**Kick-off: sampling rover for the sand pit**

Our planetary robotics group needs a wheeled rover prototype for its own experiments. An operator points at a stone in the camera image; the rover drives there, picks it up and brings it back. We will build two a year.

**Driving**
- 5 m a minute on level ground, a 15° sand slope, and turning on the spot.
- One wheel on a 125 mm block while all the others stay on the ground.
- 250 mm free under the middle of the body.
- Each side's running gear must bear 60 N m in pitch against the body.

**Seeing and sampling**
- Cameras at least 1.1 m up, able to look 150° to either side.
- Stones of 30 to 50 mm and up to 0.2 kg, taken from the floor 0.3 m ahead of the body, held with 15 N and stored on board.

**Power**
- 24 V, with two hours at 100 W. Solar cells of at least 80 W. The large cell areas must be covered in transport.

**Size and place**
- 45 kg at most.
- Packed for transport, it passes a 1.3 m door and stands no higher than 1.45 m, for our van.
- Dry sand and dust, 5 to 35 °C, no rain.

**Safety**
- Students work beside it. Stop buttons to ISO 13850 at front and rear, and a lost radio link, must cut all motion. Power returns only on purpose. The computer should stay on, so that we keep the data.

**Making and money**
- A small prototype metal shop makes it. There is no money for moulds or press tools, and two people assemble it.
- Aim for 60,000 euros a rover in material, bought parts and outside work.

# The design

**What the sand pit asks**

I budget 35 kg and expect nearer 40 once every gear unit is counted, so loads are worked at 40 kg, or 392 N. The worst ordinary case is half of that, 196 N, on one wheel. The 15° slope asks 392 × sin 15° = 101 N, or 25 N a wheel.

**Design decisions**

1. **Four wheels on two rockers.** A rigid frame would lift a wheel on the 125 mm block. Springs soft enough to follow it would let the body sway as the arm reaches out. Six wheels would spread the load better, but each further steered corner brings 1.1 kg of drives, including two strain wave units, which are among the dearest bought parts. Mass and cost both decide for four.

2. **A gear differential holds the body at the mean angle.** A link bar across the body would do the same, with open joints in the dust. Four mitre gears, module 2.5 with 20 teeth, sit in a closed case under the floor. The wheelbase is 983 mm, so the block tilts one side by asin(125/983) = 7.3°, and each rocker turns half of that against the body. Steel stops allow 12°, two degrees before the right front beam would meet the arm's base box. With half the weight on one wheel a stop takes 196 × 504/62 = 1,600 N, so it lands on a hardened button under a 10 mm sill, after a polyurethane ring has softened it.

3. **Beams side by side on one shaft.** Each side has two equal beams of 60 × 40 × 2 box section, keyed to a 25 mm shaft of 7075. The rear beam lies inboard of the front one. At 60 N m the 18 mm gear seat sees about 73 MPa in shear, taking 0.72 of the round section for its keyseat; even trebled by the notch, that stays under the 290 MPa or so at which 7075-T6 yields in shear. The 12 mm idler pin bends at 29 N m/168 mm³ = 173 MPa, well within the 500 or so of quenched and tempered stainless steel.

4. **The drive goes inside the wheel.** Each wheel is a spun dome, 268 mm across and 135 deep, tipped 15° so that it rolls on its curved flank. A drum rolled and welded from sheet would need a jig and a separate end. One mandrel serves all eight domes a year; only the printed treads are handed. The gearmotor lies in a turned can inside, and a felt ring on a thin disc keeps out the sand.

5. **All four wheels steer.** Skid steering would plough the pit and need more torque. Turning on the spot asks about 53° in front and 54° behind; the range is 60°.

6. **Arm on the right nose facet, bin in the middle.** The shoulder stands 515 mm up and the hand is 250 long below the wrist. With the hand upright, the links of 280 and 275 reach √(555² − 265²) = 488 mm out. An arm on the centre line would take the bin's place.

7. **A fixed mast.** A folding one would save height that the van doesn't ask for, and would cost the cameras their calibration. The top plate is only 2 mm thick, so a root tube carries the mast on down to a clamp on the rear floor rib. The plate then takes the tipping moment as a force in its own plane.

8. **Solar wings that fold.** One fixed panel could give 80 W within the door, but its cells would travel bare. Two wings fold face down over the deck on torque hinges. A tail panel and two flaps bring the total to 32 + 2 × 20 + 11 + 2 × 4 = 91 W.

**Torque, joint by joint**

- *Wheel:* the slope needs 25 N × 0.130 m = 3.3 N m. The drive is rated at 6; its current limit gives 1.57 A × 0.034 × 660 × 0.65 = 23 N m, of which I count on 22 at peak. The gear unit bears 37.
- *Steering:* that peak pulls 22/0.130 = 169 N, 66 mm outboard of the axis: 11 N m against 12. Sand drag comes on top, so the control must lower the wheel's current limit while steering. The gear unit bears 16.
- *Shoulder:* about 9.6 N m with the arm stretched (estimate); the motor gives 0.5 × 50 × 0.6 = 15.
- *Elbow:* about 4.5 (estimate) against 0.15 × 80 × 0.6 = 7.2.
- *Wrist pitch:* about 1.4 (estimate) against 0.05 × 100 × 0.6 = 3.
- *Arm base and wrist roll* carry no weight with the rover level and the hand upright. They have the same motors as shoulder and wrist pitch.
- *Camera tilt:* 0.73 kg, all taken at the stereo camera's 74 mm, is 0.5 N m; the servo gives 1.5.
- *Fingers:* 15 N takes about 0.04 of the motor's 0.09 N m (estimate). A right-and-left screw closes both.

The arm has ultrasonic motors, since their friction holds a joint without power and saves five brakes. Each strain wave unit has its own output bearing, so the arm's housings need no bearing seats.

**Supply and the stop circuit**

A 24 V, 10 Ah battery sits in the nose on a hatch that comes out downward. The two stop buttons and the radio's watchdog drop a two-channel safety relay. It cuts the three motor supplies, while the computer runs on a separate one. Only the reset button restores power.

Leg leads run along the beams and have a plug at each shin. Arm leads are held on both sides of every loop. In-line plugs for different kinds of circuit differ in shell, poles or key.

**Making two a year without moulds or press tools**

- *Laser, some folded:* floor, sills, ribs, solar frames and feet in 6061; skins, bin and hand covers in 5052. Threads and fits are drilled and reamed afterwards.
- *Milled:* shins, plugs, differential case, knuckles and arm housings. In knuckles and arm housings the seats of gear unit and motor are cut in one set-up.
- *Turned:* shafts, motor cans, hubs and mast fittings.
- *Sawn stock:* beams, posts, mast and arm tubes.
- *Sintered PA12:* treads, drive covers and bin liner, without moulds.
- *Bought:* drives, gear units, mitre gears, bearings, hinges, cells, cameras, computer, battery and safety relay.

Frame joints have one round dowel and one diamond pin, because two round pins would jam on the scatter of the hole distances.

**Assembly and service**

1. Bolt sills, ribs and the built-up differential to the floor, which closes its case; stand the posts.
2. Fit the nose panel, the arm (built aside), the boards and the harness.
3. Lower on the top plate with mast, head and computer; tighten the mast clamp.
4. Fit the battery on its hatch and close the body; prove the stop circuit.
5. Slide each beam on its key with its corner built up, then bolt the pair together.
6. Fit the deck and its folding panels.
7. Zero the joints and calibrate the cameras.

Four screws and two plugs free the battery. The deck frame comes off with its cells on.

**Check against the brief**

- Two a year, no moulds or press tools: met; the domes need one spinning mandrel.
- Assembly by two: 40 kg is 20 each; the steps are to be tried on the first rover.
- 5 m a minute: met, 0.785 rad/s × 0.130 m = 6.1 m a minute.
- 15° slope: the torque covers the slope itself; the drag of loose sand and the grip of the 2 mm treads are to be tested.
- Turning on the spot: met in steering angle; the torque in loose sand is to be tested.
- 125 mm block: met for standing on it. The climb is to be tested. A step of that height across the whole width asks about 12 N m of each rear wheel and a friction near 0.8 (estimate), which loose sand is unlikely to give.
- 250 mm under the body: met, 303 under the differential. The feet beside the wheels are the weak spot, with screw heads 92 mm up.
- 60 N m a side: shaft and idler pin meet it by calculation; gears and keys to be tested.
- Cameras: met, the lowest lens is 1.14 m up even when tilted fully down; pan is 170° each way.
- Floor reach: met, 0.38 m ahead of the bin.
- Stones: met for size, the fingers open to 60 mm and the bin's liner is 71 wide inside; lifting 0.2 kg and the 15 N grip to be tested.
- Fetching a stone picked in the image: open, the software must still be written.
- Two hours at 100 W: met when new, 240 Wh against 200; below 83% of its capacity the battery must be replaced. Solar 91 W: met. Large cells covered: met for deck and wings; tail and flaps travel bare, so the tail needs a slip-on cover.
- 45 kg: met at the estimate of nearly 40; to be weighed.
- Door and van: met, 1.15 m wide against 1.3 and 1.28 m high against 1.45.
- Sand and temperature: to be tested. The body's cooling openings have no filter, so dust can reach the boards. Before release they need filter mats, and the 4 mm gap between the upper box's walls and the deck cells must be sealed, as must the open grommets round the leads. Computer and motor drivers then need a test at 35 °C, since all this costs air flow. The model still lacks these filter mats and seals.
- ISO 13850: missed in colour. The red buttons need yellow behind them, but the front box is black and the rear panel bare; both must change. The circuit and loss of radio: to be tested.
- 60,000 euros: not costed; quotes are needed, first for the 13 strain wave units. Four wheels, one dome for both sides, equal beams and stock material serve it.

design.py (build123d, millimetres) builds the pieces and their assembly, and ends with product, the parts list, where each made piece names the folder of its shop programs. Its other words: bodies: what moves as one, the first standing still; joins: how the copies of a body hold; joints: a tree, each at 0 in the pose drawn; stops: copies that meet at the end of a range; couples: gears, screws, belts and cables; rolls: how it runs on the floor; cables: drawn only; order: each copy with the way it comes from, and how far; show: about six seconds of the product at work; along: threaded on before the wire is fixed; bends: pressed aside as the other moves; yearly: how many are made in a year; spec: the ratings, loads, sizes and flows of such a product; drives: what moves each axis; tools: tool points with their payload. Part 1 of 5:

FILE: design.py
"""Four-wheel lunar rover testbed: rocker legs on a differential, steered dome wheels, solar deck, camera mast and sampling arm.

+x is the rover's left, -y is forward, and the origin lies on the floor under the rocker axle.
"""
from itertools import product as pairs
from math import acos, cos, pi, radians, sin, sqrt, tan

from build123d import *


# ---------------------------------------------------------------- sizes

# Metric screws: pitch, clearance hole, cap head, counterbore, key
PITCH = {2: 0.4, 2.5: 0.45, 3: 0.5, 4: 0.7, 5: 0.8, 6: 1}
CLEARANCE = {2: 2.4, 2.5: 2.9, 3: 3.4, 4: 4.5, 5: 5.5, 6: 6.6}
CAP_HEAD = {2: 3.8, 2.5: 4.5, 3: 5.5, 4: 7, 5: 8.5, 6: 10}
COUNTERBORE = {2.5: 5.2, 3: 6.4, 4: 7.8, 5: 9.6}
HEX_KEY = {2: 1.5, 2.5: 2, 3: 2.5, 4: 3, 5: 4, 6: 5}
LEAD_IN = 0.4
# Self-clinching nuts: shank, body, height of the body
CLINCH = {3: (4.2, 6.3, 1.5), 4: (5.4, 7.9, 2)}
# ISO 2338 dowels: diameter, length, and how deep they sit in the piece that keeps them
FRAME_DOWEL = (6, 16, 9)
# Diamond pins: one stands beside each frame dowel, and one beside the pilot of each flat gear unit. Their shanks end just under the face
FRAME_DIAMOND = dict(shank=FRAME_DOWEL[0], shank_l=7, head=5.93, head_l=7, land=1.8, relief=5)
FLANGE_DOWEL = dict(shank=4, shank_l=6, head=3.96, head_l=5, land=1.2, relief=3.4)
DIAMOND_SUNK = 0.5
# The piece that keeps a pin is reamed under size, so that no diamond pin can turn
FRAME_PRESS, FLANGE_PRESS = FRAME_DOWEL[0] - 0.03, FLANGE_DOWEL["shank"] - 0.02
LEAD_PORT = 14  # passes an in-line plug, and takes a split grommet
PLUG_SHELL, SLIM_SHELL, CLIP_W, CLIP_T = 11, 8, 8, 1

# Ball bearings: bore, outside, width, outside of the inner ring
BEARINGS = {"684": (4, 9, 4, 5.6), "688": (8, 16, 5, 10.6), "6902": (15, 28, 7, 19.2), "6005": (25, 47, 12, 32)}
SEALED_BEARINGS = ("684", "688", "6005")  # these have a face open to sand and dust; the inner 6005s also shut the differential
# DIN 471 circlips by shaft: groove diameter, groove width, thickness, outside
CIRCLIPS = {12: (11.5, 1.1, 1, 15), 15: (14.3, 1.1, 1, 18.6), 25: (23.9, 1.3, 1.2, 28.6)}

# Strain wave units with a sealed cross roller output bearing. A joint's z runs along its axis, with the output face at 0.
# Sizes 17 and 14 are flat units (as CSD-2UH), screwed down through the case, whose face lies that far behind the output's; size 8 is screwed from behind.
GEAR_17 = dict(case=62, case_l=26.5, face=4, case_pcd=56, case_screws=8, out=49, out_pcd=34, out_screw=5, pilot=12, generator=20)
GEAR_14 = dict(case=55, case_l=25, face=3.5, case_pcd=49, case_screws=6, out=42, out_pcd=30, out_screw=4, pilot=12, generator=17)
GEAR_8 = dict(case=32, case_l=23, face=1.5, back_pcd=24, back_screw=2.5, out=24, out_pcd=17, out_screw=3, pilot=8, generator=10)
# From the back of the case: where the motor's shaft bottoms in the wave generator, and the M3 set screw that holds it there.
# On the flat the screw holds some 500 N along the shaft; the gear's thrust is 35 N at most, either way
SHAFT_IN, GENERATOR_SET, KEY_HOLE = 8, 4.5, 5
# A 22 mm gear motor drives the unit from behind a wall. Its length: gearhead, motor, encoder, and on a wheel the brake
GEAR_MOTOR, HEAD_ROOM = dict(motor=22, boss=10, shaft=4, motor_pcd=17, wall=6), (24, 2.5)
WHEEL_DRIVE = dict(GEAR_17, **GEAR_MOTOR, motor_l=20 + 47 + 9 + 32)
STEER_DRIVE = dict(GEAR_14, **GEAR_MOTOR, motor_l=25 + 33 + 10)

# Wheel: its z runs outward along the axle, from the plane of the rim
RIM_R, RIM_LAND, FLANK_R = 134, 10, 176
DOME_DEPTH, DOME_CORNER = 135, 5
DOME_T, DOUBLER_D, DOUBLER_T = 1.2, 130, 1.5
CANT, TOE_IN = 15, 8
TREADS, TREAD_W, TREAD_T, TREAD_SLANT, TREAD_END = 8, 21, 2, 33, 131
RING_T, RING_WALL, RING_BORE, RING_LUG, RING_LUG_T, RING_CORNER, RING_LEAD_IN = 1.8, 1.2, 242, 10, 4, 4.5, 0.6
RING_PLAY = 0.5  # the spun mouth holds 0.3 each way and the milled spigot 0.05, which leaves 0.08 to 0.43 a side for the epoxy
RING_SPIGOT = 2 * (RIM_R - DOME_T) - RING_PLAY
DISC_D, DISC_T, DISC_PCD, DISC_SCREWS = 246, 0.6, 238, 6
DOME_PILOT, DOME_PCD = 24, 56
CAN_FLANGE, CAN_FLANGE_T, CAN_PCD, CAN_ACCESS = 68, 6, 53, 7.5
CAN_D, CAN_BORE, CAN_HEAD_T, CAN_RIM = 40, 37, 8, 3
HUB_D, HUB_Z, HUB_WEB, HUB_WINDOW, HUB_WINDOW_PCD = 68, 122, 5, 11, 52
# The felt seals on its face, against a lip of the can, so that the loaded wheel can run off centre; the thin disc is its spring
DISC_BORE, FELT_BORE, FELT_D, FELT_T, FELT_SQUEEZE = CAN_FLANGE + 4, CAN_FLANGE + 2, 80, 5, 1.2
CAN_LIP_Z = FELT_SQUEEZE - DISC_T - FELT_T
AXLE_Z = RIM_LAND * sin(radians(CANT)) + (RIM_R - FLANK_R) * cos(radians(CANT)) + FLANK_R + TREAD_T

# Swivel of the pan: its z runs into the housing, from the face with the seal
SWIVEL_H, SWIVEL_BEARINGS, SWIVEL_SPACER = 53, (7, 42), 28
# The neck's end passes through the servo's hollow output, whose slit hub clamps it: an M4 screw at 4 kN holds 11 N m without play
SWIVEL_END, SWIVEL_DRIVE, PAN_SLEEVE, PAN_HUB, PAN_SLIT, PAN_SCREW_AT = 109, 12, 15, (28, 10), 1.5, (9.5, -5)
# The outer rings are pressed into an N7 seat; the f7 journal then slides through the inner rings, so that no ball takes a pressing force
SWIVEL_SEAT, SWIVEL_JOURNAL = BEARINGS["6902"][1] - 0.02, BEARINGS["6902"][0] - 0.02

# Corner unit
RIM_OFFSET = 45
FOOT_TOP, FOOT_T, FOOT_R = 105, 8, 21
KNUCKLE_W, KNUCKLE_H = 60, 63
KNUCKLE_ROOM, KNUCKLE_ROOM_R, TAIL_ROOM = (44, 40), 14, (24, 19)
STEER_BOX, STEER_BOX_X, PAD_IN, PAD_W = (50, 72, 39), 3, 49, 34
COVER_SCREWS, COVER_WALL, COVER_PORTS, PAD_SCREWS = 50, 1.6, (24, 20), (20, 30)

# Legs: a beam's x runs from the pivot to the knee
PIVOT_Z, BEAM_SLOPE = 336, 9
ROCKER_RANGE = 12  # to the steel stops, two degrees short of where the right front beam would meet the arm's base box
BEAM_H, BEAM_W, BEAM_WALL, BEAM_TAIL, BEAM_END = 60, 40, 2, 45, 455
REAR_BEAM_X = 241
FRONT_BEAM_X = REAR_BEAM_X + BEAM_W
WINDOWS, WINDOW_START, WINDOW_PITCH, WINDOW_BASE, WINDOW_H = 7, 100, 47, 76, 44
PIVOT_BOLTS = (62, 40)
PLUG_PLAY = 0.2  # the plugs are milled to suit the measured tube
KNEE_COLLAR, KNEE_PLUG, KNEE_SCREWS, KNEE_SIDE_SCREWS, KNEE_DOWELS = 8, 34, (22, 16), 45, 27
KNEE_Y = (BEAM_END + KNEE_COLLAR) * cos(radians(BEAM_SLOPE))
KNEE_RISE = (BEAM_END + KNEE_COLLAR) * sin(radians(BEAM_SLOPE))
SHIN_T, SHIN_BEND_R, KNEE_FACET, ANKLE = 42, 20, 40, 30
SHIN_WALL, KNEE_WALL = 3, 20
# A shin leans out by reach and forward by lean; bend counts from its sole, and sole from the knee
FRONT = dict(name="front", end=-1, x=FRONT_BEAM_X, reach=96, lean=16, bend=138, sole=47, toe=TOE_IN, phase=9)
REAR = dict(name="rear", end=1, x=REAR_BEAM_X, reach=108, lean=0, bend=190, sole=SHIN_T / 2, toe=0, phase=-3)
BEAM_TIES, SHIN_TIE = [WINDOW_START + k * WINDOW_PITCH for k in (2, 4)], 0.25

# Rocker axle: x from the middle of the rover
SHAFT_D, SHAFT_START, SHAFT_END, GEAR_BORE = 25, 20, 303, 18
MITRE_MODULE, MITRE_TEETH, MITRE_FACE, SIDE_GEAR_BACK, IDLER_BACK = 2.5, 20, 11, 46, 36
AXLE_SCREWS, AXLE_DOWELS = 60, 40  # fore and aft, in the case and the pillow blocks
CASE, CASE_ROOM, CASE_SCREWS = (122, 88, 60.5), (93, 76.4, 57.5), (108, AXLE_SCREWS)
IDLER_PIN, BUSH_D = 12, 15
PILLOW_T, PILLOW_W = 17, 72
# A stop pin squeezes a buffer ring by 2 and then lands on the hardened button in it, under the sill: 1,600 N with half the rover's weight on one wheel
STOP_PLATE_T, STOP_PIN_AT, STOP_Y, BUFFER_D, BUFFER_H = 10, (62, 2), 60, 18, 10
REST_HEAD, REST_SHANK, REST_HOLE = (10, 8), (6, 8), 6.1  # DIN 6321 A; it hangs head down, so it is set in retaining compound
PIVOT_PLATE, PIVOT_PLATE_T, PIVOT_CAP = (100, 72), 3, 36
SENSOR_X = -100

# Body
HALF_W, NOSE_Y, TAIL_Y, FACET = 200, -195, 507, 100
FLOOR_Z, TOP_Z, SKIRT_Z = 364, 578, 361
FLOOR_T, PLATE_T, SKIN_T = 1.5, 2, 1
FLOOR_TOP, UNDER_TOP = FLOOR_Z + FLOOR_T, TOP_Z - PLATE_T
POST, POST_COLUMN, POST_ROW = (20, 10), 5, 20
# The frame on the floor: a sill along each side, and two ribs across them over the axle
SILL_T, SILL_H, RIB_H = 10, 26, 34
SILL_WINDOWS, SILL_WINDOW, SILL_START, SILL_PITCH = 6, (46, 16), 106, 56
SILL_X = HALF_W - SKIN_T - POST[1] - SILL_T / 2
PILLOW_X = SILL_X - PILLOW_T / 2
OUTER_BEARING_X = PILLOW_X + 2
FRONT_SEAM, REAR_SEAM, NOSE_POST_X, SEAM_GAP = -70, 440, 60, 0.4
BIN, BIN_Y, BIN_Z, BIN_SCREWS = (190, 76, 62), -262, 490, 120
BRACKET_T, BRACKET_H, BRACKET_OUT, LINER_T = 2, 78, 85, 1.2
BRACKET_WINDOW = (90, 32)  # behind and under the bin
SWITCH_AT, SWITCH_BAR, SWITCH_BOARD, SWITCH_PITCH, SWITCH_SCREWS = (-112, 28), (120, 18, 13), (124, 34), 36, 108
STOP_BOX, STOP_BOX_AT = (42, 106, 44), (20, 414)
STOP_BOX_WALL, STOP_BOX_SCREWS, STOP_BOX_PORT = 3, (-43, 1), -21
REAR_VENT, REAR_VENT_Y, REAR_VENT_ROWS = (26, 46), 474, (465, 535)

# Upper box and solar deck
DECK_Y, DECK_Z, DECK = 305, 715, (566, 466)
UPPER_L, DECK_POST_Y, VENT, VENT_Y, VENT_ROWS = 404, 108, (26, 30), 50, (32, 92)
FRAME_T, FRAME_BORDER, FRAME_RIB, CELL_INSET, CELL_T, STRING_PITCH = 4, 24, 14, 19, 2, 42
# A bearer lies across each pair of posts: its depth there, in the middle and at its tips
BEARER_T, BEARER_H, BEARER_WAIST, BEARER_TIP, BEARER_SCREWS, BEARER_NOTCH = 8, 20, 11, 8.5, (260, 274), (10, 4.5)
DECK_PAD, WING_HINGE = 28, 135
WING_REST = (60, 10, 5)
HINGE_GAP, HINGE_R, HINGE_L, HINGE_LEAF, HINGE_T, HINGE_HOLES = 5, 4, 40, 18.5, 2.5, (13, 24)
HINGE_RANGE = (-178, 64)  # from folded over to where the frames meet
WING_L, WING_DROOP = 360, {"left": 7, "right": 18}
TAIL_L, TAIL_TIP, TAIL_RISE, TAIL_HINGE = 205, 422, 5, 150
FLAP_L, FLAP_TIP, FLAP_HINGE, FLAP_RISE = 130, 240, 100, {"left": -15, "right": 13}

# Mast and head
MAST_Y, LOWER_MAST_D, UPPER_MAST_D, MAST_FOOT_D, MAST_FOOT_TOP = -5, 80, 70, 84, 622
MAST_WALL, SPIGOT, MAST_PCD, MAST_PILOT = 1.5, 18, 73, 62
MAST_SKIM = 0.4  # bored off the tubes' walls where the spigots go in
MAST_COLLAR = (92, 6)
ROOT_D, ROOT_BORE, ROOT_FLANGE_T, MAST_FOOT_BORE = 30, 25, 6, 56
CLAMP_WALL, CLAMP_SLIT, CLAMP_SCREW_X = 5, 3, 20
BAND_D, BAND_Z, BAND_H, MAST_TOP, MAST_CAP_T = 86, 846, 10, 1098, 6
MAST_PORT_Z, MAST_TIE_Z = 975, 1020
NECK_D, NECK_TOP, TILT_Z, NECK_SCREWS, NECK_WAIST = 40, 1158, 1182, 22, (32, 14)
INDEX, INDEX_R, INDEX_ANGLE = (7, 12, 32), 25, -45
INDEX_MAGNET, INDEX_MAGNET_Z, INDEX_LEAD_R = (4, 2), 26, 31
PAN_SERVO, PAN_PCD = (44, 42), 37
BARREL_D, BARREL_L = 42, 58
TILT_SERVO, TILT_PCD, TILT_FLANGE_PCD, TILT_SLOT = (32, 48), 23, 15, 6
CHEEK_T, CHEEK_W, CHEEK_SCREWS = 6, 34, 20
BAR, BAR_Z = (260, 52, 3), 1232
STEREO, STEREO_BASE, STEREO_SCREWS = (174, 48, 42), 130, 110
CAMERA, CAMERA_X, LENS = (32, 44, 32), 108, (29, 34)

# Arm: gear unit, ultrasonic motor and housing of each size of joint. The wave generator passes through the bore of the motor's boss
LARGE = dict(GEAR_17, shaft=6, boss=22, flange=60, flange_t=5, holes=50, motor_screw=3, motor=56, motor_l=18, encoder=28, encoder_l=16, block=68, front=-6, wall=8)
MEDIUM = dict(GEAR_14, shaft=5, boss=18, flange=44, flange_t=3, holes=36, motor_screw=2.5, motor=42, motor_l=16, encoder=22, encoder_l=14, block=60, front=-2, wall=9)
SMALL = dict(GEAR_8, shaft=4, boss=12, flange=36, flange_t=3, holes=30, motor_screw=2.5, motor=31, motor_l=9, encoder=22, encoder_l=14, block=38, front=-2, wall=7)
BASE_ALONG, BASE_OUT, BASE_Z, BASE_BOX, BASE_BOX_AT = -8, 72, 468, (165, 78, 80), (-47, -112, 424)
ARM_POST, ARM_POST_SCREWS, BASE_SCREWS = (56, 10), (-9, 9), (40, 18)
ENTRY_PLATE, ENTRY_Z, ENTRY_HOLE, ENTRY_SCREWS = (50, 62, 2), 540, 30, (38, 50)
SERVICE_AT = (40, 559)
SHOULDER_RISE, SHOULDER_FOOT = 47, 8
UPPER_ARM, FOREARM, ARM_TUBE, ARM_TUBE_WALL = 280, 275, 22, 1
SOCKET, SOCKET_END, SOCKET_DEPTH, LUG_T, CROSS_PIN = 28, 56, 24, 7, 3.5
ARM_YAW, UPPER_DIP, FOREARM_DIP = 14, 8, 45
ARM_TIE_D, ARM_TIES = 32, (85, 195)
ARM_LEADS = {"Base": 4, "Shoulder": 4, "Elbow": 5, "Wrist": 8, "Roll": 8, "Grip": 2.5, "Sensor": 2}
SHOULDER_CLIP_AT, ENTRY_TIE_D = (22, -14), 25
ELBOW_BOX, ELBOW_BOX_SCREWS = (64, 49, 60), (31, 18)
YOKE_T, YOKE_W, ROLL_DROP, ROLL_SIDE, YOKE_SCREWS = 5, 36, 128, 27, (14, 22)
PALM, PALM_SCREWS, END_PLATE_T, HAND_H, HAND_COVER_SCREWS = (84, 36, 8), 22, 4, 58, 60
GRIP_MOTOR, GRIP_MOTOR_Z, GRIP_MOTOR_SCREWS = (16, 68), 20, 11
GEAR_MODULE, GEAR_TEETH, GEAR_W, GEAR_HUB = 1, 24, 4, (12, 6)
LEAD_SCREW_Z = GRIP_MOTOR_Z + GEAR_MODULE * GEAR_TEETH
LEAD_SCREW, LEAD, NUT_D = 6, 1, 10
# Each finger has its own pair of rods, on which its slide reaches past the other finger
ROD_D, ROD_Y, ROD_PITCH, SLIDE, SLIDE_BUSH = 4, 12.5, 9, (18, 10, 36), (5.5, 6)
FINGER_NECK, BLADE_START, HAND_SLOT, BRUSH = 6, 19, 24, (1, 17)
FINGER_TIP, FINGER_W, FINGER_T, CARRIAGE_T, PAD_T, PAD_L = 122, 28, 5, 10, 2, 20
OPENING, FULL_OPENING = 50, 60

# Electrics: size, then place on the floor or the top plate
BATTERY, BATTERY_Y, STRAP_W, STRAP_EAR = (170, 100, 70), -110, 40, 20
FOAM_T, BATTERY_LIFT = 3, 2  # the strap squeezes the foam by a third
HATCH, HATCH_R, HATCH_SCREWS, HATCH_PLAY = (236, 126), 25, (200, 80), 4
BOARD_T, STANDOFF = 1.6, 8
DRIVE_BOARD, DRIVE_BOARDS = (120, 80), [(105, 120), (-105, 120), (-105, 240)]
POWER_BOARD, POWER_BOARD_AT, BOARD_INSET = (140, 100), (100, 245), 5
CHARGER, CHARGER_AT = (110, 70, 30), (-95, 400)
IMU, IMU_AT = (40, 40, 16), (100, 0)
SAFETY_RELAY, SAFETY_RELAY_AT = (114, 99, 23), (95, 400)
COMPUTER, COMPUTER_AT = (140, 100, 45), (0, 434)
RADIO, RADIO_AT = (60, 40, 18), (-135, 470)
ANTENNA, ANTENNA_AT = (60, 24, 4), (-150, 640)  # on the back of the upper box
DRIVER, DRIVERS_AT = (24, 84, 56), [(x, 170) for x in (-140, -100, -60, 60, 100)]
UNIT_EAR, STRAP_LIP, PORT, LEG_PORT = 6, 20, 16, (150, 45)
AIR_WINDOW = (88, 76)  # in the top plate, between the drivers and under the computer
# Where the boards have their plugs
DRIVE_PLUGS = {"power": (-38, 31), "bus in": (12, 32), "bus out": (34, 32), **{f"motor {k + 1}": (26 * k - 39, -29) for k in range(4)}}
HEAD_CHANNELS = ("pan", "sensor", "grip", "tilt")
POWER_PLUGS = {"battery": (-50, -41), "main": (-26, -39), "safety": (0, -41), "status": (18, -41), "5 V": (40, -41),
               "left": (-50, 41), "right": (-32, 41), "arm": (-14, 41), "12 V": (44, 41)}
HEADER_PEGS = [("main", (3, -6.2), 3), ("main", (3, 6.2), 3), ("12 V", (-2.7, 1.7), 1.4)]  # header, place and diameter
SWITCH_PLUG = (0, 12.5)
# The rear controls stand one over the other, through the skin and a channel behind it
CONTROLS, MAIN_SWITCH = {"stop": 525, "reset": 482, "main": 442, "jack": 400}, (37, 21)
CHANNEL_W, CHANNEL_DEPTH, CHANNEL_T, CHANNEL_SCREWS = 50, 20, 1.5, (28, 13)
CONTROL_WALL = SKIN_T + CHANNEL_T


# ---------------------------------------------------------------- places and features

UP, DOWN = (0, 0, 1), (0, 0, -1)
FLIP = Rot(180, 0, 0)
LOW = (Align.CENTER, Align.CENTER, Align.MIN)
SIDES = {"left": 1, "right": -1}


def at(origin, z=UP, x=None):
    """A place whose z points along z. A hole or a screw goes in against it."""
    return Location(Plane(origin, x_dir=x, z_dir=z))


def circle_of(pcd, count, z=0, way=UP, start=0):
    """Places on a bolt circle about z."""
    return [Rot(0, 0, start + 360 * k / count) * at((pcd / 2, 0, z), way) for k in range(count)]


def corners_of(size, z=0, way=UP, centre=(0, 0)):
    """Places at the corners of a rectangle."""
    return [at((centre[0] + i * size[0] / 2, centre[1] + j * size[1] / 2, z), way) for i, j in pairs((-1, 1), repeat=2)]


def round_about(d, z, count=3):
    """Places that look outward from a tube."""
    return [Rot(0, 0, 90 + 360 * k / count) * at((d / 2, 0, z), (1, 0, 0)) for k in range(count)]


def lifted(places, by):
    return [place * Pos(0, 0, by) for place in places]


def moved(frame, places):
    return [frame * place for place in places]


class Bore(BasePartObject):
    """A round hole, from its (radius, depth) outline."""

    def __init__(self, outline):
        points = [(0, 0, -outline[0][1]), *((r, 0, -depth) for r, depth in outline)]
        if outline[-1][0]:
            points.append((0, 0, -outline[-1][1]))
        super().__init__(Solid.revolve(Face(Wire.make_polygon(points)), 360, Axis.Z), mode=Mode.SUBTRACT)


def bore(places, outline):
    with Locations(*places):
        Bore(outline)


def drill(places, d, depth):
    bore(places, [(d / 2, 0), (d / 2, depth)])


def seat(places, d, depth):
    """A flat-bottomed seat with a lead-in."""
    bore(places, [(d / 2 + LEAD_IN, 0), (d / 2, LEAD_IN), (d / 2, depth)])


def tap(places, size, depth, above=0):
    """A blind thread, with its tap drill three pitches deeper."""
    core, drilled = (size - PITCH[size]) / 2, depth + 3 * PITCH[size]
    bore(places, [(size / 2, -above), (size / 2, depth), (core, depth), (core, drilled), (0, drilled + core / tan(radians(59)))])


def pin_hole(places, d, depth):
    """Blind and reamed, 1 deeper than the pin goes."""
    bore(places, [(d / 2, 0), (d / 2, depth + 1), (0, depth + 1 + d / 2 / tan(radians(59)))])


def counterbore(places, size, depth, sunk):
    bore(places, [(COUNTERBORE[size] / 2, 0), (COUNTERBORE[size] / 2, sunk), (CLEARANCE[size] / 2, sunk), (CLEARANCE[size] / 2, depth)])


def countersink(places, size, depth):
    """For ISO 10642 heads."""
    top, r = 1.12 * size, CLEARANCE[size] / 2
    bore(places, [(top, 0), (r, top - r), (r, depth)])


def turn(outline, mode=Mode.ADD):
    """Revolves an (r, z) outline about z."""
    with BuildSketch(Plane.XZ) as section:
        Polygon(*outline, align=None)
    revolve(section.sketch, Axis.Z, mode=mode)


def sleeve(inside, outside, z0, z1):
    turn([(inside / 2, z0), (outside / 2, z0), (outside / 2, z1), (inside / 2, z1)])


def slab(size, z0, z1, radius=0, centre=(0, 0), mode=Mode.ADD):
    """A rectangle, extruded from z0 to z1."""
    with BuildSketch(Plane.XY.offset(z0)) as plan:
        with Locations(centre):
            RectangleRounded(size[0], size[1], radius) if radius else Rectangle(size[0], size[1])
    extrude(plan.sketch, z1 - z0, dir=UP, mode=mode)


def groove(shaft, z):
    """The (r, z) outline of a DIN 471 groove, upward from z."""
    d, width = CIRCLIPS[shaft][:2]
    return [(shaft / 2, z), (d / 2, z), (d / 2, z + width), (shaft / 2, z + width)]


def keyway(width, to, z0, z1):
    """A DIN 6885 keyway toward +x, through a hub."""
    slab((to, width), z0, z1, centre=(to / 2, 0), mode=Mode.SUBTRACT)


def flat(to, z0, z1):
    """A flat toward +x on a shaft."""
    slab((10, 20), z0, z1, centre=(to + 5, 0), mode=Mode.SUBTRACT)


def d_bore(d, to, z0, z1):
    """A bore with a flat toward +x."""
    with BuildSketch(Plane.XY.offset(z0)) as plan:
        Circle(d / 2)
        with Locations((to + d / 2, 0)):
            Rectangle(d, d, mode=Mode.SUBTRACT)
    extrude(plan.sketch, z1 - z0, dir=UP, mode=Mode.SUBTRACT)


def folded(points, t, plane=Plane.XY):
    """The section of a folded sheet, bent at a radius of its thickness. The metal lies left of the line."""
    line = [Vector(*p) for p in points]
    ways = [(b - a).normalized() for a, b in zip(line, line[1:])]
    lefts = [Vector(-w.Y, w.X) for w in ways]
    shifts = [lefts[0], *((a + b) / (1 + a.dot(b)) for a, b in zip(lefts, lefts[1:])), lefts[-1]]
    inner = [p + s * t for p, s in zip(line, shifts)]
    with BuildSketch(plane) as section:
        Polygon(*[(p.X, p.Y) for p in line + inner[::-1]], align=None)
        for k in range(1, len(line) - 1):
            turns_left = ways[k - 1].cross(ways[k]).Z > 0
            for corner, radius in ((inner[k], t if turns_left else 2 * t), (line[k], 2 * t if turns_left else t)):
                fillet(section.vertices().sort_by_distance(corner)[0], radius)
    return section.sketch


def tray(size, t):
    """A box folded up from one sheet, open to +z."""
    for plane, across, along in ((Plane.XZ, size[0], size[1]), (Plane.YZ, size[1], size[0])):
        section = folded([(-across / 2, size[2]), (-across / 2, 0), (across / 2, 0), (across / 2, size[2])], t, plane)
        extrude(section, along / 2 - 2 * t, both=True)


def flank(module, teeth, backlash):
    """Three points (radius, half angle of the tooth) on an involute of 20 degrees: base circle, pitch circle and tip."""
    pitch_r, pressure = module * teeth / 2, radians(20)
    base_r = pitch_r * cos(pressure)
    involute = lambda angle: tan(angle) - angle
    half = lambda r: (pi * module / 2 - backlash) / (2 * pitch_r) + involute(pressure) - involute(acos(min(base_r / r, 1)))
    return [(r, half(r)) for r in (base_r, pitch_r, pitch_r + module)]


def tooth_gap(module, teeth, backlash):
    """The gap between two teeth, about +x."""
    low, middle, tip = [(r * cos(pi / teeth - a), r * sin(pi / teeth - a)) for r, a in flank(module, teeth, backlash)]
    root, over = (module * (teeth / 2 - 1.25), low[1]), (tip[0] + module, tip[1])
    other = lambda p: (p[0], -p[1])
    with BuildSketch() as gap:
        with BuildLine():
            ThreePointArc(low, middle, tip)
            ThreePointArc(other(low), other(middle), other(tip))
            Polyline(tip, over, other(over), other(tip))
            Polyline(low, root, other(root), other(low))
        make_face()
    return gap.sketch.face()


# ---------------------------------------------------------------- standard parts

def make_screw(kind, size, length):
    """ISO 4762 cap, ISO 7380 button or ISO 10642 countersunk screw, or ISO 4026 set screw."""
    r, tip = size / 2, 0.12 * size
    shank = [(0, -length), (r - tip, -length), (r, tip - length)]
    head_r = CAP_HEAD[size] / 2
    button_r = {2.5: 2.35, 6: 5.25}.get(size, 0.95 * size)
    head, key = {
        "Cap": ([(r, 0), (head_r, 0), (head_r, 0.9 * size), (0.9 * head_r, size), (0, size)], HEX_KEY[size]),
        "Button": ([(r, 0), (button_r, 0), (button_r, 0.08 * size), (0.78 * button_r, 0.33 * size), (0.5 * button_r, 0.55 * size), (0, 0.55 * size)], 0.64 * size),
        "Countersunk": ([(r, -0.62 * size), (1.12 * size, 0), (0, 0)], 0.64 * size),
        "Set": ([(r, 0), (0, 0)], size / 2),
    }[kind]
    with BuildPart() as screw:
        turn(shank + head)
        with BuildSketch(Plane.XY.offset(head[-1][1])):
            RegularPolygon(key / 2, 6, major_radius=False)
        extrude(amount=-0.42 * size, mode=Mode.SUBTRACT)
    return screw.part


def make_ring(inside, outside, height):
    """Spacers, tubes and plain bought rings."""
    with BuildPart() as ring:
        sleeve(inside, outside, 0, height)
    return ring.part


def make_chamfered_ring(inside, outside, height):
    """Bearing rings and lip seals."""
    with BuildPart() as ring:
        sleeve(inside, outside, 0, height)
        chamfer(ring.edges().filter_by(GeomType.CIRCLE), 0.3)
    return ring.part


def make_inner_ring(number):
    bore_d, _, width, shoulder = BEARINGS[number]
    return make_chamfered_ring(bore_d, shoulder, width)


def make_outer_ring(number):
    _, outside, width, shoulder = BEARINGS[number]
    return make_chamfered_ring(shoulder + 0.1, outside, width)


def make_circlip(shaft):
    d, _, t, outside = CIRCLIPS[shaft]
    with BuildPart() as clip:
        sleeve(d, outside, 0, t)
        slab((outside, 2), 0, t, centre=(outside / 2, 0), mode=Mode.SUBTRACT)
    return clip.part


def make_dowel(d, length):
    with BuildPart() as dowel:
        turn([(0, 0), (0.4 * d, 0), (d / 2, d / 10), (d / 2, length - d / 10), (0.4 * d, length), (0, length)])
    return dowel.part


def make_diamond_pin(size):
    """Its head bears on two lands toward y, and is relieved along x."""
    r, head_r, end, land, half = size["shank"] / 2, size["head"] / 2, size["shank"] / 10, size["land"] / 2, size["relief"] / 2
    neck, top = size["shank_l"], size["shank_l"] + size["head_l"]
    apex = sqrt(head_r ** 2 - land ** 2) * half / (half - land)
    with BuildPart() as pin:
        turn([(0, 0), (r - end, 0), (r, end), (r, neck), (head_r, neck), (head_r, top - end), (head_r - end, top), (0, top)])
        with BuildSketch(Plane.XY.offset(neck)):
            Circle(2 * r)
            Polygon((half, 0), (0, apex), (-half, 0), (0, -apex), align=None, mode=Mode.SUBTRACT)
        extrude(amount=size["head_l"], mode=Mode.SUBTRACT)
    return pin.part


def make_magnet(d, height):
    with BuildPart() as magnet:
        Cylinder(d / 2, height, align=LOW)
        chamfer(magnet.edges().filter_by(GeomType.CIRCLE), 0.15)
    return magnet.part


def make_key(width, height, length):
    """DIN 6885 A."""
    with BuildPart() as key:
        with BuildSketch():
            SlotOverall(length, width)
        extrude(amount=height)
    return key.part


def make_nut(across, thread, height):
    with BuildPart() as nut:
        with BuildSketch():
            RegularPolygon(across / 2, 6, major_radius=False)
            Circle(thread / 2, mode=Mode.SUBTRACT)
        extrude(amount=height)
    return nut.part


def make_clinch_nut(size):
    shank, body, height = CLINCH[size]
    with BuildPart() as nut:
        turn([(size / 2, -0.9), (shank / 2, -0.9), (shank / 2, 0), (body / 2, 0), (body / 2, height), (size / 2, height)])
    return nut.part


def make_grommet(hole, wall, plate):
    r, lip = hole / 2, hole / 2 + 1.5
    with BuildPart() as grommet:
        turn([(r - wall, 2), (lip - 1, 2), (lip, 0), (r, 0), (r, -plate), (lip, -plate), (lip - 1, -plate - 2), (r - wall, -plate - 2)])
    return grommet.part


def make_cable_tie(width, height, radius, tail=0):
    """Drawn tight round that section, with its head toward +x."""
    with BuildPart() as tie:
        with BuildSketch():
            RectangleRounded(width + 2, height + 2, radius + 1)
            with Locations((width / 2 + 2, 0)):
                Rectangle(5, 5)
            if tail:
                with Locations((width / 2 + 3, -tail / 2)):
                    Rectangle(1, tail)
            RectangleRounded(width, height, radius, mode=Mode.SUBTRACT)
        extrude(amount=2.3, both=True)
    return tie.part


def make_rail_tie(width, thick, d, top):
    """Drawn tight round a flat rail and a lead or plug of that diameter, which reaches up to top."""
    with BuildPart() as tie:
        with BuildSketch(mode=Mode.PRIVATE) as held:
            Polygon((-width / 2, 0), (width / 2, 0), (width / 2, thick), (d / 2, top), (-d / 2, top), (-width / 2, thick), align=None)
            fillet(held.vertices().group_by(Axis.Y)[-1], 0.45 * d)
        with BuildSketch():
            offset(held.sketch, 1)
            with Locations((0, top + 2)):
                Rectangle(5, 4)
            add(held.sketch, mode=Mode.SUBTRACT)
        extrude(amount=2.3, both=True)
    return tie.part


def clip_eye(d, along=0):
    return d / 2 + CLIP_W / 2 + CLIP_T, along, d / 2 + CLIP_T


def make_clip(d):
    """A P-clip, closed on a lead of that diameter. Its screw lies at the origin, and the lead runs along y."""
    x, _, z = clip_eye(d)
    with BuildPart() as clip:
        with BuildSketch(Plane.XZ):
            with Locations((x, 0)):
                Rectangle(x + CLIP_W / 2, 2 * CLIP_T, align=(Align.MAX, Align.MIN))
            with Locations((x, z)):
                Circle(z)
                Circle(d / 2, mode=Mode.SUBTRACT)
        extrude(amount=CLIP_W / 2, both=True)
        drill([Pos(0, 0, 2 * CLIP_T)], 3.2, 2 * CLIP_T)
    return clip.part


def make_lead_plug(shell=PLUG_SHELL):
    """A keyed plug and its socket, in the run of a lead."""
    r = shell / 2
    with BuildPart() as plug:
        turn([(0, -17), (r - 2, -17), (r, -10), (r, -3), (r + 1, -3), (r + 1, 3), (r, 3), (r, 10), (r - 2, 17), (0, 17)])
    return plug.part


# ---------------------------------------------------------------- gear units and gear motors

def is_flat(size):
    return "case_pcd" in size


def housing_back(size):
    return -size["case_l"] - size["wall"]


def output_holes(size, z=0, way=UP):
    return circle_of(size["out_pcd"], 4, z, way, 45)


def output_dowel(size, z=0):
    return [Pos(size["out_pcd"] / 2, 0, z)]


def case_holes(size, z):
    return circle_of(size["case_pcd"], size["case_screws"], z, start=180 / size["case_screws"])


def reducer_holes(size, z):
    return circle_of(size["back_pcd"], 4, z, DOWN)


def gearhead_holes(size, z):
    return circle_of(size["motor_pcd"], 4, z, start=45)


def generator_hole(size, r):
    """The set screw's axis, that far out."""
    return [at((r, 0, GENERATOR_SET - size["case_l"]), (1, 0, 0))]


def make_reducer_case(size):
    with BuildPart() as case:
        back, middle, face = -size["case_l"], -size["case_l"] + 10, -size["face"]
        turn([(size["generator"] / 2 + 0.03, back), (size["case"] / 2, back), (size["case"] / 2, face), (size["out"] / 2 + 0.03, face),
              (size["out"] / 2 + 0.03, middle), (size["generator"] / 2 + 0.03, middle)])
        if is_flat(size):
            drill(case_holes(size, face), CLEARANCE[3], size["case_l"])
        else:
            drill(reducer_holes(size, back), size["back_screw"], 8)
    return case.part


def make_reducer_output(size):
    with BuildPart() as output:
        start, pilot = -size["case_l"] + 10.05, size["pilot"] / 2 - 0.02
        turn([(0, start), (size["out"] / 2, start), (size["out"] / 2, 0), (pilot, 0), (pilot, 2), (0, 2)])
        drill(output_holes(size), size["out_screw"], 10)
        if is_flat(size):
            drill(output_dowel(size), FLANGE_DOWEL["shank"], FLANGE_DOWEL["head_l"])
    return output.part


def make_wave_generator(size):
    with BuildPart() as generator:
        with Locations((0, 0, -size["case_l"] + 0.5)):
            Cylinder(size["generator"] / 2, 9.5, align=LOW)
        d_bore(size["shaft"], size["shaft"] / 2 - 0.48, -size["case_l"], SHAFT_IN - size["case_l"])
        drill(generator_hole(size, size["generator"] / 2), 3, size["generator"] / 2)
    return generator.part


def make_gear_motor(size):
    face, r, boss = housing_back(size), size["motor"] / 2, size["boss"] / 2 - 0.02
    tail = face - size["motor_l"]
    with BuildPart() as motor:
        turn([(0, tail), (r - 1, tail), (r, tail + 1), (r, face), (boss, face), (boss, face + 2), (0, face + 2)])
        drill([Pos(0, 0, face + 2)], size["shaft"] + 0.04, 10)
        drill(gearhead_holes(size, face), 2, 5.5)
    return motor.part


def make_motor_shaft(size):
    back, end = housing_back(size), SHAFT_IN - size["case_l"]
    with BuildPart() as shaft:
        with Locations((0, 0, back - 7.95)):
            Cylinder(size["shaft"] / 2 - 0.01, end - back + 7.95, align=LOW)
        flat(size["shaft"] / 2 - 0.5, -size["case_l"] - 1, end)
    return shaft.part


def gear_motor_seat(size):
    """In the wall behind a gear unit: the gear motor's pilot and screws, with room for their heads."""
    back = -size["case_l"]
    bore([Pos(0, 0, back)], [(HEAD_ROOM[0] / 2, 0), (HEAD_ROOM[0] / 2, HEAD_ROOM[1]), (size["boss"] / 2, HEAD_ROOM[1]), (size["boss"] / 2, size["wall"])])
    drill(gearhead_holes(size, back), CLEARANCE[2], size["wall"])


def output_seat(size, thickness):
    """In what an output flange carries."""
    drill([Pos(0, 0, thickness)], size["pilot"], thickness)
    drill(output_holes(size, thickness), CLEARANCE[size["out_screw"]], thickness)
    if is_flat(size):
        drill(output_dowel(size, thickness), FLANGE_PRESS, thickness)


# ---------------------------------------------------------------- wheel

DOME_INSIDE = DOME_DEPTH - DOME_T
CAP_FACE = DOME_INSIDE - DOUBLER_T
DOME_HOLES = circle_of(DOME_PCD, 4, DOME_DEPTH, start=20)
DISC_HOLES = circle_of(DISC_PCD, DISC_SCREWS, -DISC_T, DOWN)
CAN_HOLES = circle_of(CAN_PCD, 4, start=45)
WHEEL_OUTPUT = Pos(0, 0, HUB_Z)


def flank_point(z, off=0):
    """(r, z) on the dome's flank, or on a surface that stands off it."""
    return RIM_R - FLANK_R + sqrt((FLANK_R + off) ** 2 - (z - RIM_LAND) ** 2), z


def dome_section(off):
    with BuildSketch(Plane.XZ) as section:
        with BuildLine():
            corner = flank_point(DOME_DEPTH + off, off)
            Polyline(corner, (0, corner[1]), (0, RING_T), (RIM_R + off, RING_T), (RIM_R + off, RIM_LAND))
            RadiusArc((RIM_R + off, RIM_LAND), corner, -(FLANK_R + off))
        make_face()
        fillet(section.vertices().sort_by_distance((*corner, 0))[0], DOME_CORNER + off)
    return section.sketch


def make_wheel_dome():
    with BuildPart() as dome:
        revolve(dome_section(0), Axis.Z)
        revolve(dome_section(-DOME_T), Axis.Z, mode=Mode.SUBTRACT)
        drill([Pos(0, 0, DOME_DEPTH)], DOME_PILOT, DOME_T)
        drill(DOME_HOLES, CLEARANCE[4], DOME_T)
    return dome.part


def make_dome_doubler():
    """Bonded inside the hub face, which would bend round the hub without it."""
    with BuildPart() as doubler:
        sleeve(DOME_PILOT, DOUBLER_D, CAP_FACE, DOME_INSIDE)
        drill(lifted(DOME_HOLES, -DOME_T), CLEARANCE[4], DOUBLER_T)
    return doubler.part


def make_left_tread():
    """A strip that lies slantwise on the flank, through the point that meets the ground."""
    lean = radians(CANT)
    touch = Vector(RIM_R - FLANK_R + FLANK_R * cos(lean), 0, RIM_LAND + FLANK_R * sin(lean))
    with BuildPart() as tread:
        with BuildSketch(Plane((0, 0, 0), x_dir=(0, -1, 0), z_dir=(-1, 0, 0))):
            with BuildLine():
                for off in (0, TREAD_T):
                    RadiusArc(flank_point(RIM_LAND, off), flank_point(TREAD_END, off), -(FLANK_R + off))
                Line(flank_point(TREAD_END), flank_point(TREAD_END, TREAD_T))
                Polyline((RIM_R, RIM_LAND), (RIM_R, RING_T + 0.5), (RIM_R + TREAD_T, RING_T + 0.5), (RIM_R + TREAD_T, RIM_LAND))
            make_face()
        revolve(axis=Axis.Z, revolution_arc=180)
        with Locations(at(touch, (cos(lean), 0, sin(lean)), (0, 1, 0)) * Rot(0, 0, -TREAD_SLANT)):
            Box(TREAD_W, 3 * DOME_DEPTH, 2 * RIM_R, mode=Mode.INTERSECT)
    return tread.part


def make_right_tread():
    with BuildPart() as tread:
        add(mirror(make_left_tread(), Plane.XZ, mode=Mode.PRIVATE))
    return tread.part


def ring_plan(inside, outside, corner=1):
    """A ring with the lugs of the disc's screws."""
    with BuildSketch() as plan:
        Circle(outside / 2)
        Circle(inside / 2, mode=Mode.SUBTRACT)
        with PolarLocations(DISC_PCD / 2, DISC_SCREWS):
            Circle(RING_LUG / 2)
            Rectangle((inside - DISC_PCD + RING_WALL) / 2, RING_LUG, align=(Align.MIN, Align.CENTER))
        fillet([v for v in plan.vertices() if abs(Vector(v).length - inside / 2) < 0.01], corner)
    return plan.sketch


def make_rim_ring():
    """Its flange stops on the dome's trimmed edge, and its spigot is bonded in the mouth over the whole land."""
    r = RING_SPIGOT / 2
    with BuildPart() as ring:
        extrude(ring_plan(RING_BORE, 2 * RIM_R), RING_T, dir=UP)
        extrude(ring_plan(RING_SPIGOT - 2 * RING_WALL, RING_SPIGOT, RING_CORNER), RING_LUG_T, dir=UP)
        turn([(r - RING_WALL, RING_LUG_T), (r, RING_LUG_T), (r, RIM_LAND - RING_LEAD_IN), (r - RING_LEAD_IN, RIM_LAND), (r - RING_WALL, RIM_LAND)])
        drill(lifted(DISC_HOLES, -DISC_T), 3, RING_LUG_T)
    return ring.part


def make_wheel_disc():
    with BuildPart() as disc:
        sleeve(DISC_BORE, DISC_D, -DISC_T, 0)
        drill(DISC_HOLES, CLEARANCE[3], DISC_T)
    return disc.part


def make_wheel_seal():
    """Bonded to the disc; it wipes the face of the can's lip and keeps sand out of the dome."""
    with BuildPart() as felt:
        sleeve(FELT_BORE, FELT_D, -DISC_T - FELT_T, -DISC_T)
    return felt.part


def make_motor_can():
    """A spool round the gear motor. Its head carries the gear unit, and has holes for the driver over the flange's screws."""
    back, r, head, seat_r = -CAN_FLANGE_T, CAN_D / 2, CAN_FLANGE / 2, WHEEL_DRIVE["case"] / 2 + 0.02
    floor, face = HUB_Z + housing_back(WHEEL_DRIVE), HUB_Z - WHEEL_DRIVE["case_l"]
    with BuildPart() as can:
        turn([(CAN_BORE / 2, back - 2), (r - 0.03, back - 2), (r - 0.03, back), (FELT_D / 2, back), (FELT_D / 2, CAN_LIP_Z), (head, CAN_LIP_Z), (head, 0),
              (r, 0), (r, face - CAN_HEAD_T), (head, face - CAN_HEAD_T), (head, face + CAN_RIM), (seat_r + LEAD_IN, face + CAN_RIM),
              (seat_r, face + CAN_RIM - LEAD_IN), (seat_r, face), (0, face), (0, floor), (CAN_BORE / 2, floor)])
        drill(CAN_HOLES, CLEARANCE[4], CAN_FLANGE_T)
        drill(lifted(CAN_HOLES, face), CAN_ACCESS, CAN_HEAD_T)
        drill(case_holes(WHEEL_DRIVE, face), 3, CAN_HEAD_T)
        with Locations(WHEEL_OUTPUT):
            gear_motor_seat(WHEEL_DRIVE)
    return can.part


def make_wheel_hub():
    """Dowelled and screwed to the gear unit's output; it centres the dome."""
    top, r = DOME_DEPTH + 1.5, DOME_PILOT / 2 - 0.1
    with BuildPart() as hub:
        turn([(0, HUB_Z), (HUB_D / 2, HUB_Z), (HUB_D / 2, CAP_FACE), (r, CAP_FACE), (r, top - LEAD_IN), (r - LEAD_IN, top), (0, top)])
        pin_hole([WHEEL_OUTPUT * FLIP], WHEEL_DRIVE["pilot"], 3)
        drill(output_dowel(WHEEL_DRIVE, CAP_FACE), FLANGE_PRESS, CAP_FACE - HUB_Z)
        counterbore(output_holes(WHEEL_DRIVE, CAP_FACE), 5, CAP_FACE - HUB_Z, CAP_FACE - HUB_Z - HUB_WEB)
        drill(lifted(DOME_HOLES, CAP_FACE - DOME_DEPTH), 4, CAP_FACE - HUB_Z)
        drill(circle_of(HUB_WINDOW_PCD, 4, CAP_FACE, start=72), HUB_WINDOW, CAP_FACE - HUB_Z)
    return hub.part


# ---------------------------------------------------------------- corner unit

# From the knuckle, whose origin lies on the foot and on the steering axis, to the wheel
WHEEL_FRAME = Pos(RIM_OFFSET, 0, AXLE_Z - FOOT_TOP) * Rot(0, 90 + CANT, 0)
KNUCKLE_FACE = WHEEL_FRAME * Pos(0, 0, -CAN_FLANGE_T)
STEER_FRAME = Rot(0, 180, 0)
COVER_AT = Pos(STEER_BOX_X, 0, KNUCKLE_H)
COVER_HOLES = [Pos(0, j * COVER_SCREWS / 2, 0) for j in (-1, 1)]
COVER_LEADS = [at((i * COVER_PORTS[0] / 2, STEER_BOX[1] / 2, COVER_PORTS[1]), (0, 1, 0)) for i in (-1, 1)]
PAD_DOWELS = [at((i * PAD_SCREWS[0] / 2, 0, 0), DOWN) for i in (-1, 1)]

def make_knuckle():
    """The steering's gear unit sits in it from below. The room above takes the steering motor and the tail of the wheel's."""
    size, half, low = STEER_DRIVE, KNUCKLE_W / 2, STEER_DRIVE["face"]
    with BuildPart() as knuckle:
        with BuildSketch(Plane.XY.offset(low)):
            Circle(half)
            Rectangle(RIM_OFFSET + 5, KNUCKLE_W, align=(Align.MIN, Align.CENTER))
        extrude(amount=KNUCKLE_H - low)
        split(bisect_by=Plane(KNUCKLE_FACE), keep=Keep.BOTTOM)
        seat([at((0, 0, low), DOWN)], size["case"] + 0.04, size["case_l"] - low)
        slab(KNUCKLE_ROOM, -housing_back(size), KNUCKLE_H, KNUCKLE_ROOM_R, (STEER_BOX_X, 0), Mode.SUBTRACT)
        with Locations(STEER_FRAME):
            gear_motor_seat(size)
            drill(generator_hole(size, half), KEY_HOLE, KEY_HOLE)  # for the set screw's key; the gear unit shuts it
            tap(case_holes(size, -size["case_l"]), 3, 10)
        drill([KNUCKLE_FACE], CAN_D, 2.5)
        drill([KNUCKLE_FACE], *TAIL_ROOM)
        tap(moved(KNUCKLE_FACE, CAN_HOLES), 4, 9)
        tap(moved(COVER_AT, COVER_HOLES), 3, 7)
    return knuckle.part


def make_steering_cover():
    """Shuts the knuckle's room. Both motors' leads leave through one end."""
    height = STEER_BOX[2]
    with BuildPart() as cover:
        slab(STEER_BOX, 0, height, 3)
        slab([size - 2 * COVER_WALL for size in STEER_BOX], COVER_WALL, height - COVER_WALL, 1.5, mode=Mode.SUBTRACT)
        slab(KNUCKLE_ROOM, 0, COVER_WALL, KNUCKLE_ROOM_R, mode=Mode.SUBTRACT)
        with Locations(*COVER_HOLES):
            Cylinder(4.6, height, align=LOW)
        counterbore(lifted(COVER_HOLES, height), 3, height, height - 4)
        drill(COVER_LEADS, LEAD_PORT, COVER_WALL)
    return cover.part


def make_foot():
    """From the shin's sole to the output of the steering's gear unit."""
    with BuildPart() as foot:
        with BuildSketch():
            Rectangle(PAD_IN + PAD_W / 2, 2 * FOOT_R, align=(Align.MAX, Align.CENTER))
            Circle(FOOT_R)
        extrude(amount=FOOT_T)
        output_seat(STEER_DRIVE, FOOT_T)
        drill(corners_of(PAD_SCREWS, FOOT_T, centre=(-PAD_IN, 0)), CLEARANCE[5], FOOT_T)
        drill(moved(Pos(-PAD_IN, 0, 0), PAD_DOWELS), FRAME_DOWEL[0], FOOT_T)
    return foot.part


# ---------------------------------------------------------------- legs

BEAM_BORE = (BEAM_H - 2 * BEAM_WALL, BEAM_W - 2 * BEAM_WALL)
KNEE_SIDE_HOLES = [at((BEAM_END - KNEE_PLUG / 2, j * KNEE_SIDE_SCREWS / 2, k * BEAM_W / 2), (0, 0, k)) for k, j in pairs((-1, 1), repeat=2)]
KNEE_SEATS = [at((BEAM_END - 4, j * KNEE_SCREWS[0] / 2, k * KNEE_SCREWS[1] / 2), (-1, 0, 0)) for j, k in pairs((-1, 1), repeat=2)]
# On the joint between plug and shin, looking out of the shin
KNEE_FACE = Pos(BEAM_END + KNEE_COLLAR, 0, 0) * Rot(0, 0, BEAM_SLOPE) * at((0, 0, 0), (-1, 0, 0), UP)
KNEE_PINS = [KNEE_FACE * Pos(i * KNEE_DOWELS / 2, 0, 0) for i in (-1, 1)]
DOWEL_OUT = FRAME_DOWEL[1] - FRAME_DOWEL[2]


def beam_frame(x, end):
    """end: -1 for a front beam, 1 for a rear one."""
    slope = radians(BEAM_SLOPE)
    return at((x, 0, PIVOT_Z), (end, 0, 0), (0, end * cos(slope), end * sin(slope)))


def make_beam():
    with BuildPart() as beam:
        with BuildSketch(Plane.YZ.offset(-BEAM_TAIL)):
            Rectangle(BEAM_H, BEAM_W)
            Rectangle(*BEAM_BORE, mode=Mode.SUBTRACT)
        extrude(amount=BEAM_TAIL + BEAM_END)
        with BuildSketch() as truss:
            for k in range(WINDOWS):
                with Locations(Pos(WINDOW_START + k * WINDOW_PITCH, 0) * Rot(0, 0, 180 * k)):
                    Polygon((-WINDOW_BASE / 2, -WINDOW_H / 2), (WINDOW_BASE / 2, -WINDOW_H / 2), (0, WINDOW_H / 2), align=None)
            fillet(truss.vertices(), 3.5)
            Circle(16.5)
        extrude(amount=BEAM_W, both=True, mode=Mode.SUBTRACT)
        drill(corners_of(PIVOT_BOLTS, BEAM_W / 2), CLEARANCE[5], BEAM_W)
        drill(KNEE_SIDE_HOLES, CLEARANCE[4], BEAM_WALL)
    return beam.part


def make_beam_cap():
    """A plastic plug for box section of 60 x 40 x 2."""
    with BuildPart() as cap:
        slab((BEAM_H, BEAM_W), 0, 1.5, 1)
        slab([side + 0.06 for side in BEAM_BORE], -6, 0, 2)  # its ribs are drawn as they sit
        slab((BEAM_H - 8, BEAM_W - 8), -6, 0, 1, mode=Mode.SUBTRACT)
    return cap.part


def make_pivot_plug():
    """Bonded into the beam at the pivot, and keyed to the shaft."""
    height, width = [side - PLUG_PLAY for side in BEAM_BORE]
    length, half = PIVOT_BOLTS[0] + 14, width / 2
    with BuildPart() as plug:
        with BuildSketch():
            RectangleRounded(length, height, 2)
            with GridLocations(length - 10, 0, 2, 1):
                RectangleRounded(30, 28, 8.5, mode=Mode.SUBTRACT)
            with GridLocations(0, height + 6, 1, 2):
                RectangleRounded(46, 24, 8.5, mode=Mode.SUBTRACT)
        extrude(amount=half, both=True)
        seat([Pos(0, 0, half)], SHAFT_D + 0.02, width)
        slab((8, 15.8), -half, half, centre=(0, 7.9), mode=Mode.SUBTRACT)  # DIN 6885 keyway, 8 wide
        drill(corners_of(PIVOT_BOLTS, half), CLEARANCE[5], width)
    return plug.part


def make_knee_plug():
    """Sits in the beam's end, and gives the shin an upright face."""
    with BuildPart() as plug:
        with BuildSketch(Plane.YZ.offset(BEAM_END)):
            Rectangle(BEAM_H, BEAM_W)
        extrude(amount=2 * KNEE_COLLAR)
        split(bisect_by=Plane((BEAM_END + KNEE_COLLAR, 0, 0), z_dir=(cos(radians(BEAM_SLOPE)), sin(radians(BEAM_SLOPE)), 0)), keep=Keep.BOTTOM)
        with BuildSketch(Plane.YZ.offset(BEAM_END)):
            RectangleRounded(*[side - PLUG_PLAY for side in BEAM_BORE], 2)
        extrude(amount=-KNEE_PLUG)
        with BuildSketch(Plane.YZ.offset(BEAM_END - 4)):
            RectangleRounded(KNEE_SCREWS[0] + 14, KNEE_SCREWS[1] + 14, 4.5)
        extrude(amount=-KNEE_PLUG, mode=Mode.SUBTRACT)
        drill(KNEE_SEATS, CLEARANCE[5], 3 * KNEE_COLLAR)
        pin_hole([pin * FLIP for pin in KNEE_PINS], FRAME_DOWEL[0], DOWEL_OUT)
        tap(lifted(KNEE_SIDE_HOLES, -BEAM_WALL - PLUG_PLAY / 2), 4, 10)
    return plug.part


def shin_frame(leg, x=0):
    """On the sole, under the middle of the beam; z runs up the shin."""
    return Pos(x, leg["end"] * (KNEE_Y + leg["sole"]), FOOT_TOP) * Rot(-leg["lean"], 0, 0)


def make_shin(leg):
    """The left shin: a channel, open to the rear, that leans out from the knee to the foot."""
    end, lean, back = leg["end"], radians(leg["lean"]), shin_frame(leg).inverse()
    sole, half, under = leg["reach"] - PAD_IN, BEAM_W / 2, -SHIN_T * tan(lean)
    knee = back * Pos(0, end * KNEE_Y, PIVOT_Z + end * KNEE_RISE + BEAM_H / 2 / cos(radians(BEAM_SLOPE)))
    top, outer, inner = knee.position.Z, sole + PAD_W / 2, sole - PAD_W / 2
    corners = [(outer, under), (outer, ANKLE), (half, leg["bend"]), (half, top), (-half, top), (-half, leg["bend"] - 8), (inner, ANKLE - 7), (inner, under)]
    with BuildPart() as shin:
        with BuildSketch(Plane.XZ.offset(-SHIN_T / 2)) as outline:
            Polygon(*corners, align=None)
            fillet([v for v in outline.vertices() if 1 < v.Y < top - 1], SHIN_BEND_R)
        extrude(amount=SHIN_T)
        with BuildSketch(Plane.XZ.offset(-SHIN_T / 2)) as channel:
            Polygon(*corners, align=None)
            offset(amount=-SHIN_WALL, kind=Kind.INTERSECTION)
            with Locations((0, ANKLE + 2)):
                Rectangle(2 * leg["reach"], top - BEAM_H - ANKLE - 12, align=(Align.CENTER, Align.MIN), mode=Mode.INTERSECT)
            fillet(channel.vertices(), 6.5)
        extrude(amount=SHIN_T - SHIN_WALL, mode=Mode.SUBTRACT)
        if lean:
            for place in (Rot(leg["lean"] + 180, 0, 0), knee * Rot(-90, 0, 0), knee * Rot(KNEE_FACET, 0, 0)):
                split(bisect_by=Plane(place), keep=Keep.BOTTOM)
        else:
            with BuildSketch(Plane.XZ.offset(-SHIN_T / 2)):
                with Locations((0, top - BEAM_H / 2 - SHIN_WALL)):
                    RectangleRounded(BEAM_W - 2 * SHIN_WALL, BEAM_H, 6.5)
            extrude(amount=SHIN_T - KNEE_WALL, mode=Mode.SUBTRACT)
        for place in moved(beam_frame(0, end), KNEE_SEATS):
            way = Plane(place).z_dir
            tap([back * place * Pos(0, 0, (end * KNEE_Y - place.position.Y) / way.Y)], 5, 12, above=1)
        tap(moved(Rot(leg["lean"], 0, 0), corners_of(PAD_SCREWS, 0, DOWN, (sole, 0))), 5, 10)
        pin_hole(moved(back * beam_frame(0, end) * Rot(90 + 90 * end, 0, 0), KNEE_PINS) + moved(Rot(leg["lean"], 0, 0) * Pos(sole, 0, 0), PAD_DOWELS), FRAME_PRESS, FRAME_DOWEL[2])
    return shin.part


def make_left_front_shin():
    return make_shin(FRONT)


def make_left_rear_shin():
    return make_shin(REAR)


def make_right_front_shin():
    with BuildPart() as shin:
        add(mirror(make_left_front_shin(), Plane.YZ, mode=Mode.PRIVATE))
    return shin.part


def make_right_rear_shin():
    with BuildPart() as shin:
        add(mirror(make_left_rear_shin(), Plane.YZ, mode=Mode.PRIVATE))
    return shin.part


def make_pivot_plate():
    with BuildPart() as plate:
        slab(PIVOT_PLATE, 0, PIVOT_PLATE_T, 6)
        drill([Pos(0, 0, PIVOT_PLATE_T)], SHAFT_D + 0.4, PIVOT_PLATE_T)
        drill(corners_of(PIVOT_BOLTS, PIVOT_PLATE_T), CLEARANCE[5], PIVOT_PLATE_T)
    return plate.part


STOP_PINS = [Rot(0, 0, -BEAM_SLOPE) * Pos(i * STOP_PIN_AT[0], STOP_PIN_AT[1], 0) for i in (-1, 1)]


def make_stop_plate():
    """Takes the pivot's bolts, and carries the two stop pins level."""
    with BuildPart() as plate:
        with BuildSketch():
            RectangleRounded(PIVOT_BOLTS[0] + 16, PIVOT_BOLTS[1] + 16, 8)
            with Locations(Rot(0, 0, -BEAM_SLOPE) * Pos(0, STOP_PIN_AT[1])):
                SlotCenterToCenter(2 * STOP_PIN_AT[0], 22)
            Circle(SHAFT_D / 2 + 0.2, mode=Mode.SUBTRACT)
            Rectangle(8.6, 16.2, align=(Align.CENTER, Align.MIN), mode=Mode.SUBTRACT)  # passes the key
        extrude(amount=STOP_PLATE_T)
        drill(corners_of(PIVOT_BOLTS, STOP_PLATE_T), 5, STOP_PLATE_T)
        drill(lifted(STOP_PINS, STOP_PLATE_T), 10, STOP_PLATE_T)
    return plate.part


def make_pivot_cap():
    r = PIVOT_CAP / 2
    with BuildPart() as cap:
        turn([(3.3, 0), (r, 0), (r, 5), (r - 2, 7), (3.3, 7)])
    return cap.part


# ---------------------------------------------------------------- rocker axle: z runs outward from the middle of the rover

INNER_BEARING_X = CASE[0] / 2 - BEARINGS["6005"][2]
ROCKER_SEAT = BEARINGS["6005"][1] - 0.02  # N7
SPACER_X = OUTER_BEARING_X + BEARINGS["6005"][2]
STOP_PLATE_X = REAR_BEAM_X - BEAM_W / 2 - STOP_PLATE_T
GEAR_KEY = at((GEAR_BORE / 2 - 3.5, 0, 33), (1, 0, 0), UP)
GEAR_SET_SCREW = Rot(0, 0, 40) * at((15, 0, 36), (1, 0, 0))
LEG_KEY = at((SHAFT_D / 2 - 4, 0, REAR_BEAM_X + BEAM_W / 2), (1, 0, 0), UP)


def make_rocker_shaft():
    r, step = SHAFT_D / 2, GEAR_BORE / 2 - 0.02
    with BuildPart() as shaft:
        turn([(0, SHAFT_START), (step - LEAD_IN, SHAFT_START), (step, SHAFT_START + LEAD_IN), (step, SIDE_GEAR_BACK), (r - LEAD_IN, SIDE_GEAR_BACK), (r, SIDE_GEAR_BACK + LEAD_IN),
              *groove(25, CASE[0] / 2), *groove(25, OUTER_BEARING_X - CIRCLIPS[25][1]), (r, SHAFT_END - LEAD_IN), (r - LEAD_IN, SHAFT_END), (0, SHAFT_END)])
        for place, length, width in ((GEAR_KEY, 20, 6), (LEG_KEY, 70, 8)):  # DIN 6885 keyseats, P9
            with BuildSketch(Plane(place)):
                SlotOverall(length, width - 0.03)
            extrude(amount=width, mode=Mode.SUBTRACT)
        tap([Pos(0, 0, SHAFT_END)], 6, 15)
    return shaft.part


def make_rocker_spacer():
    return make_ring(SHAFT_D + 0.1, 31, STOP_PLATE_X - SPACER_X)
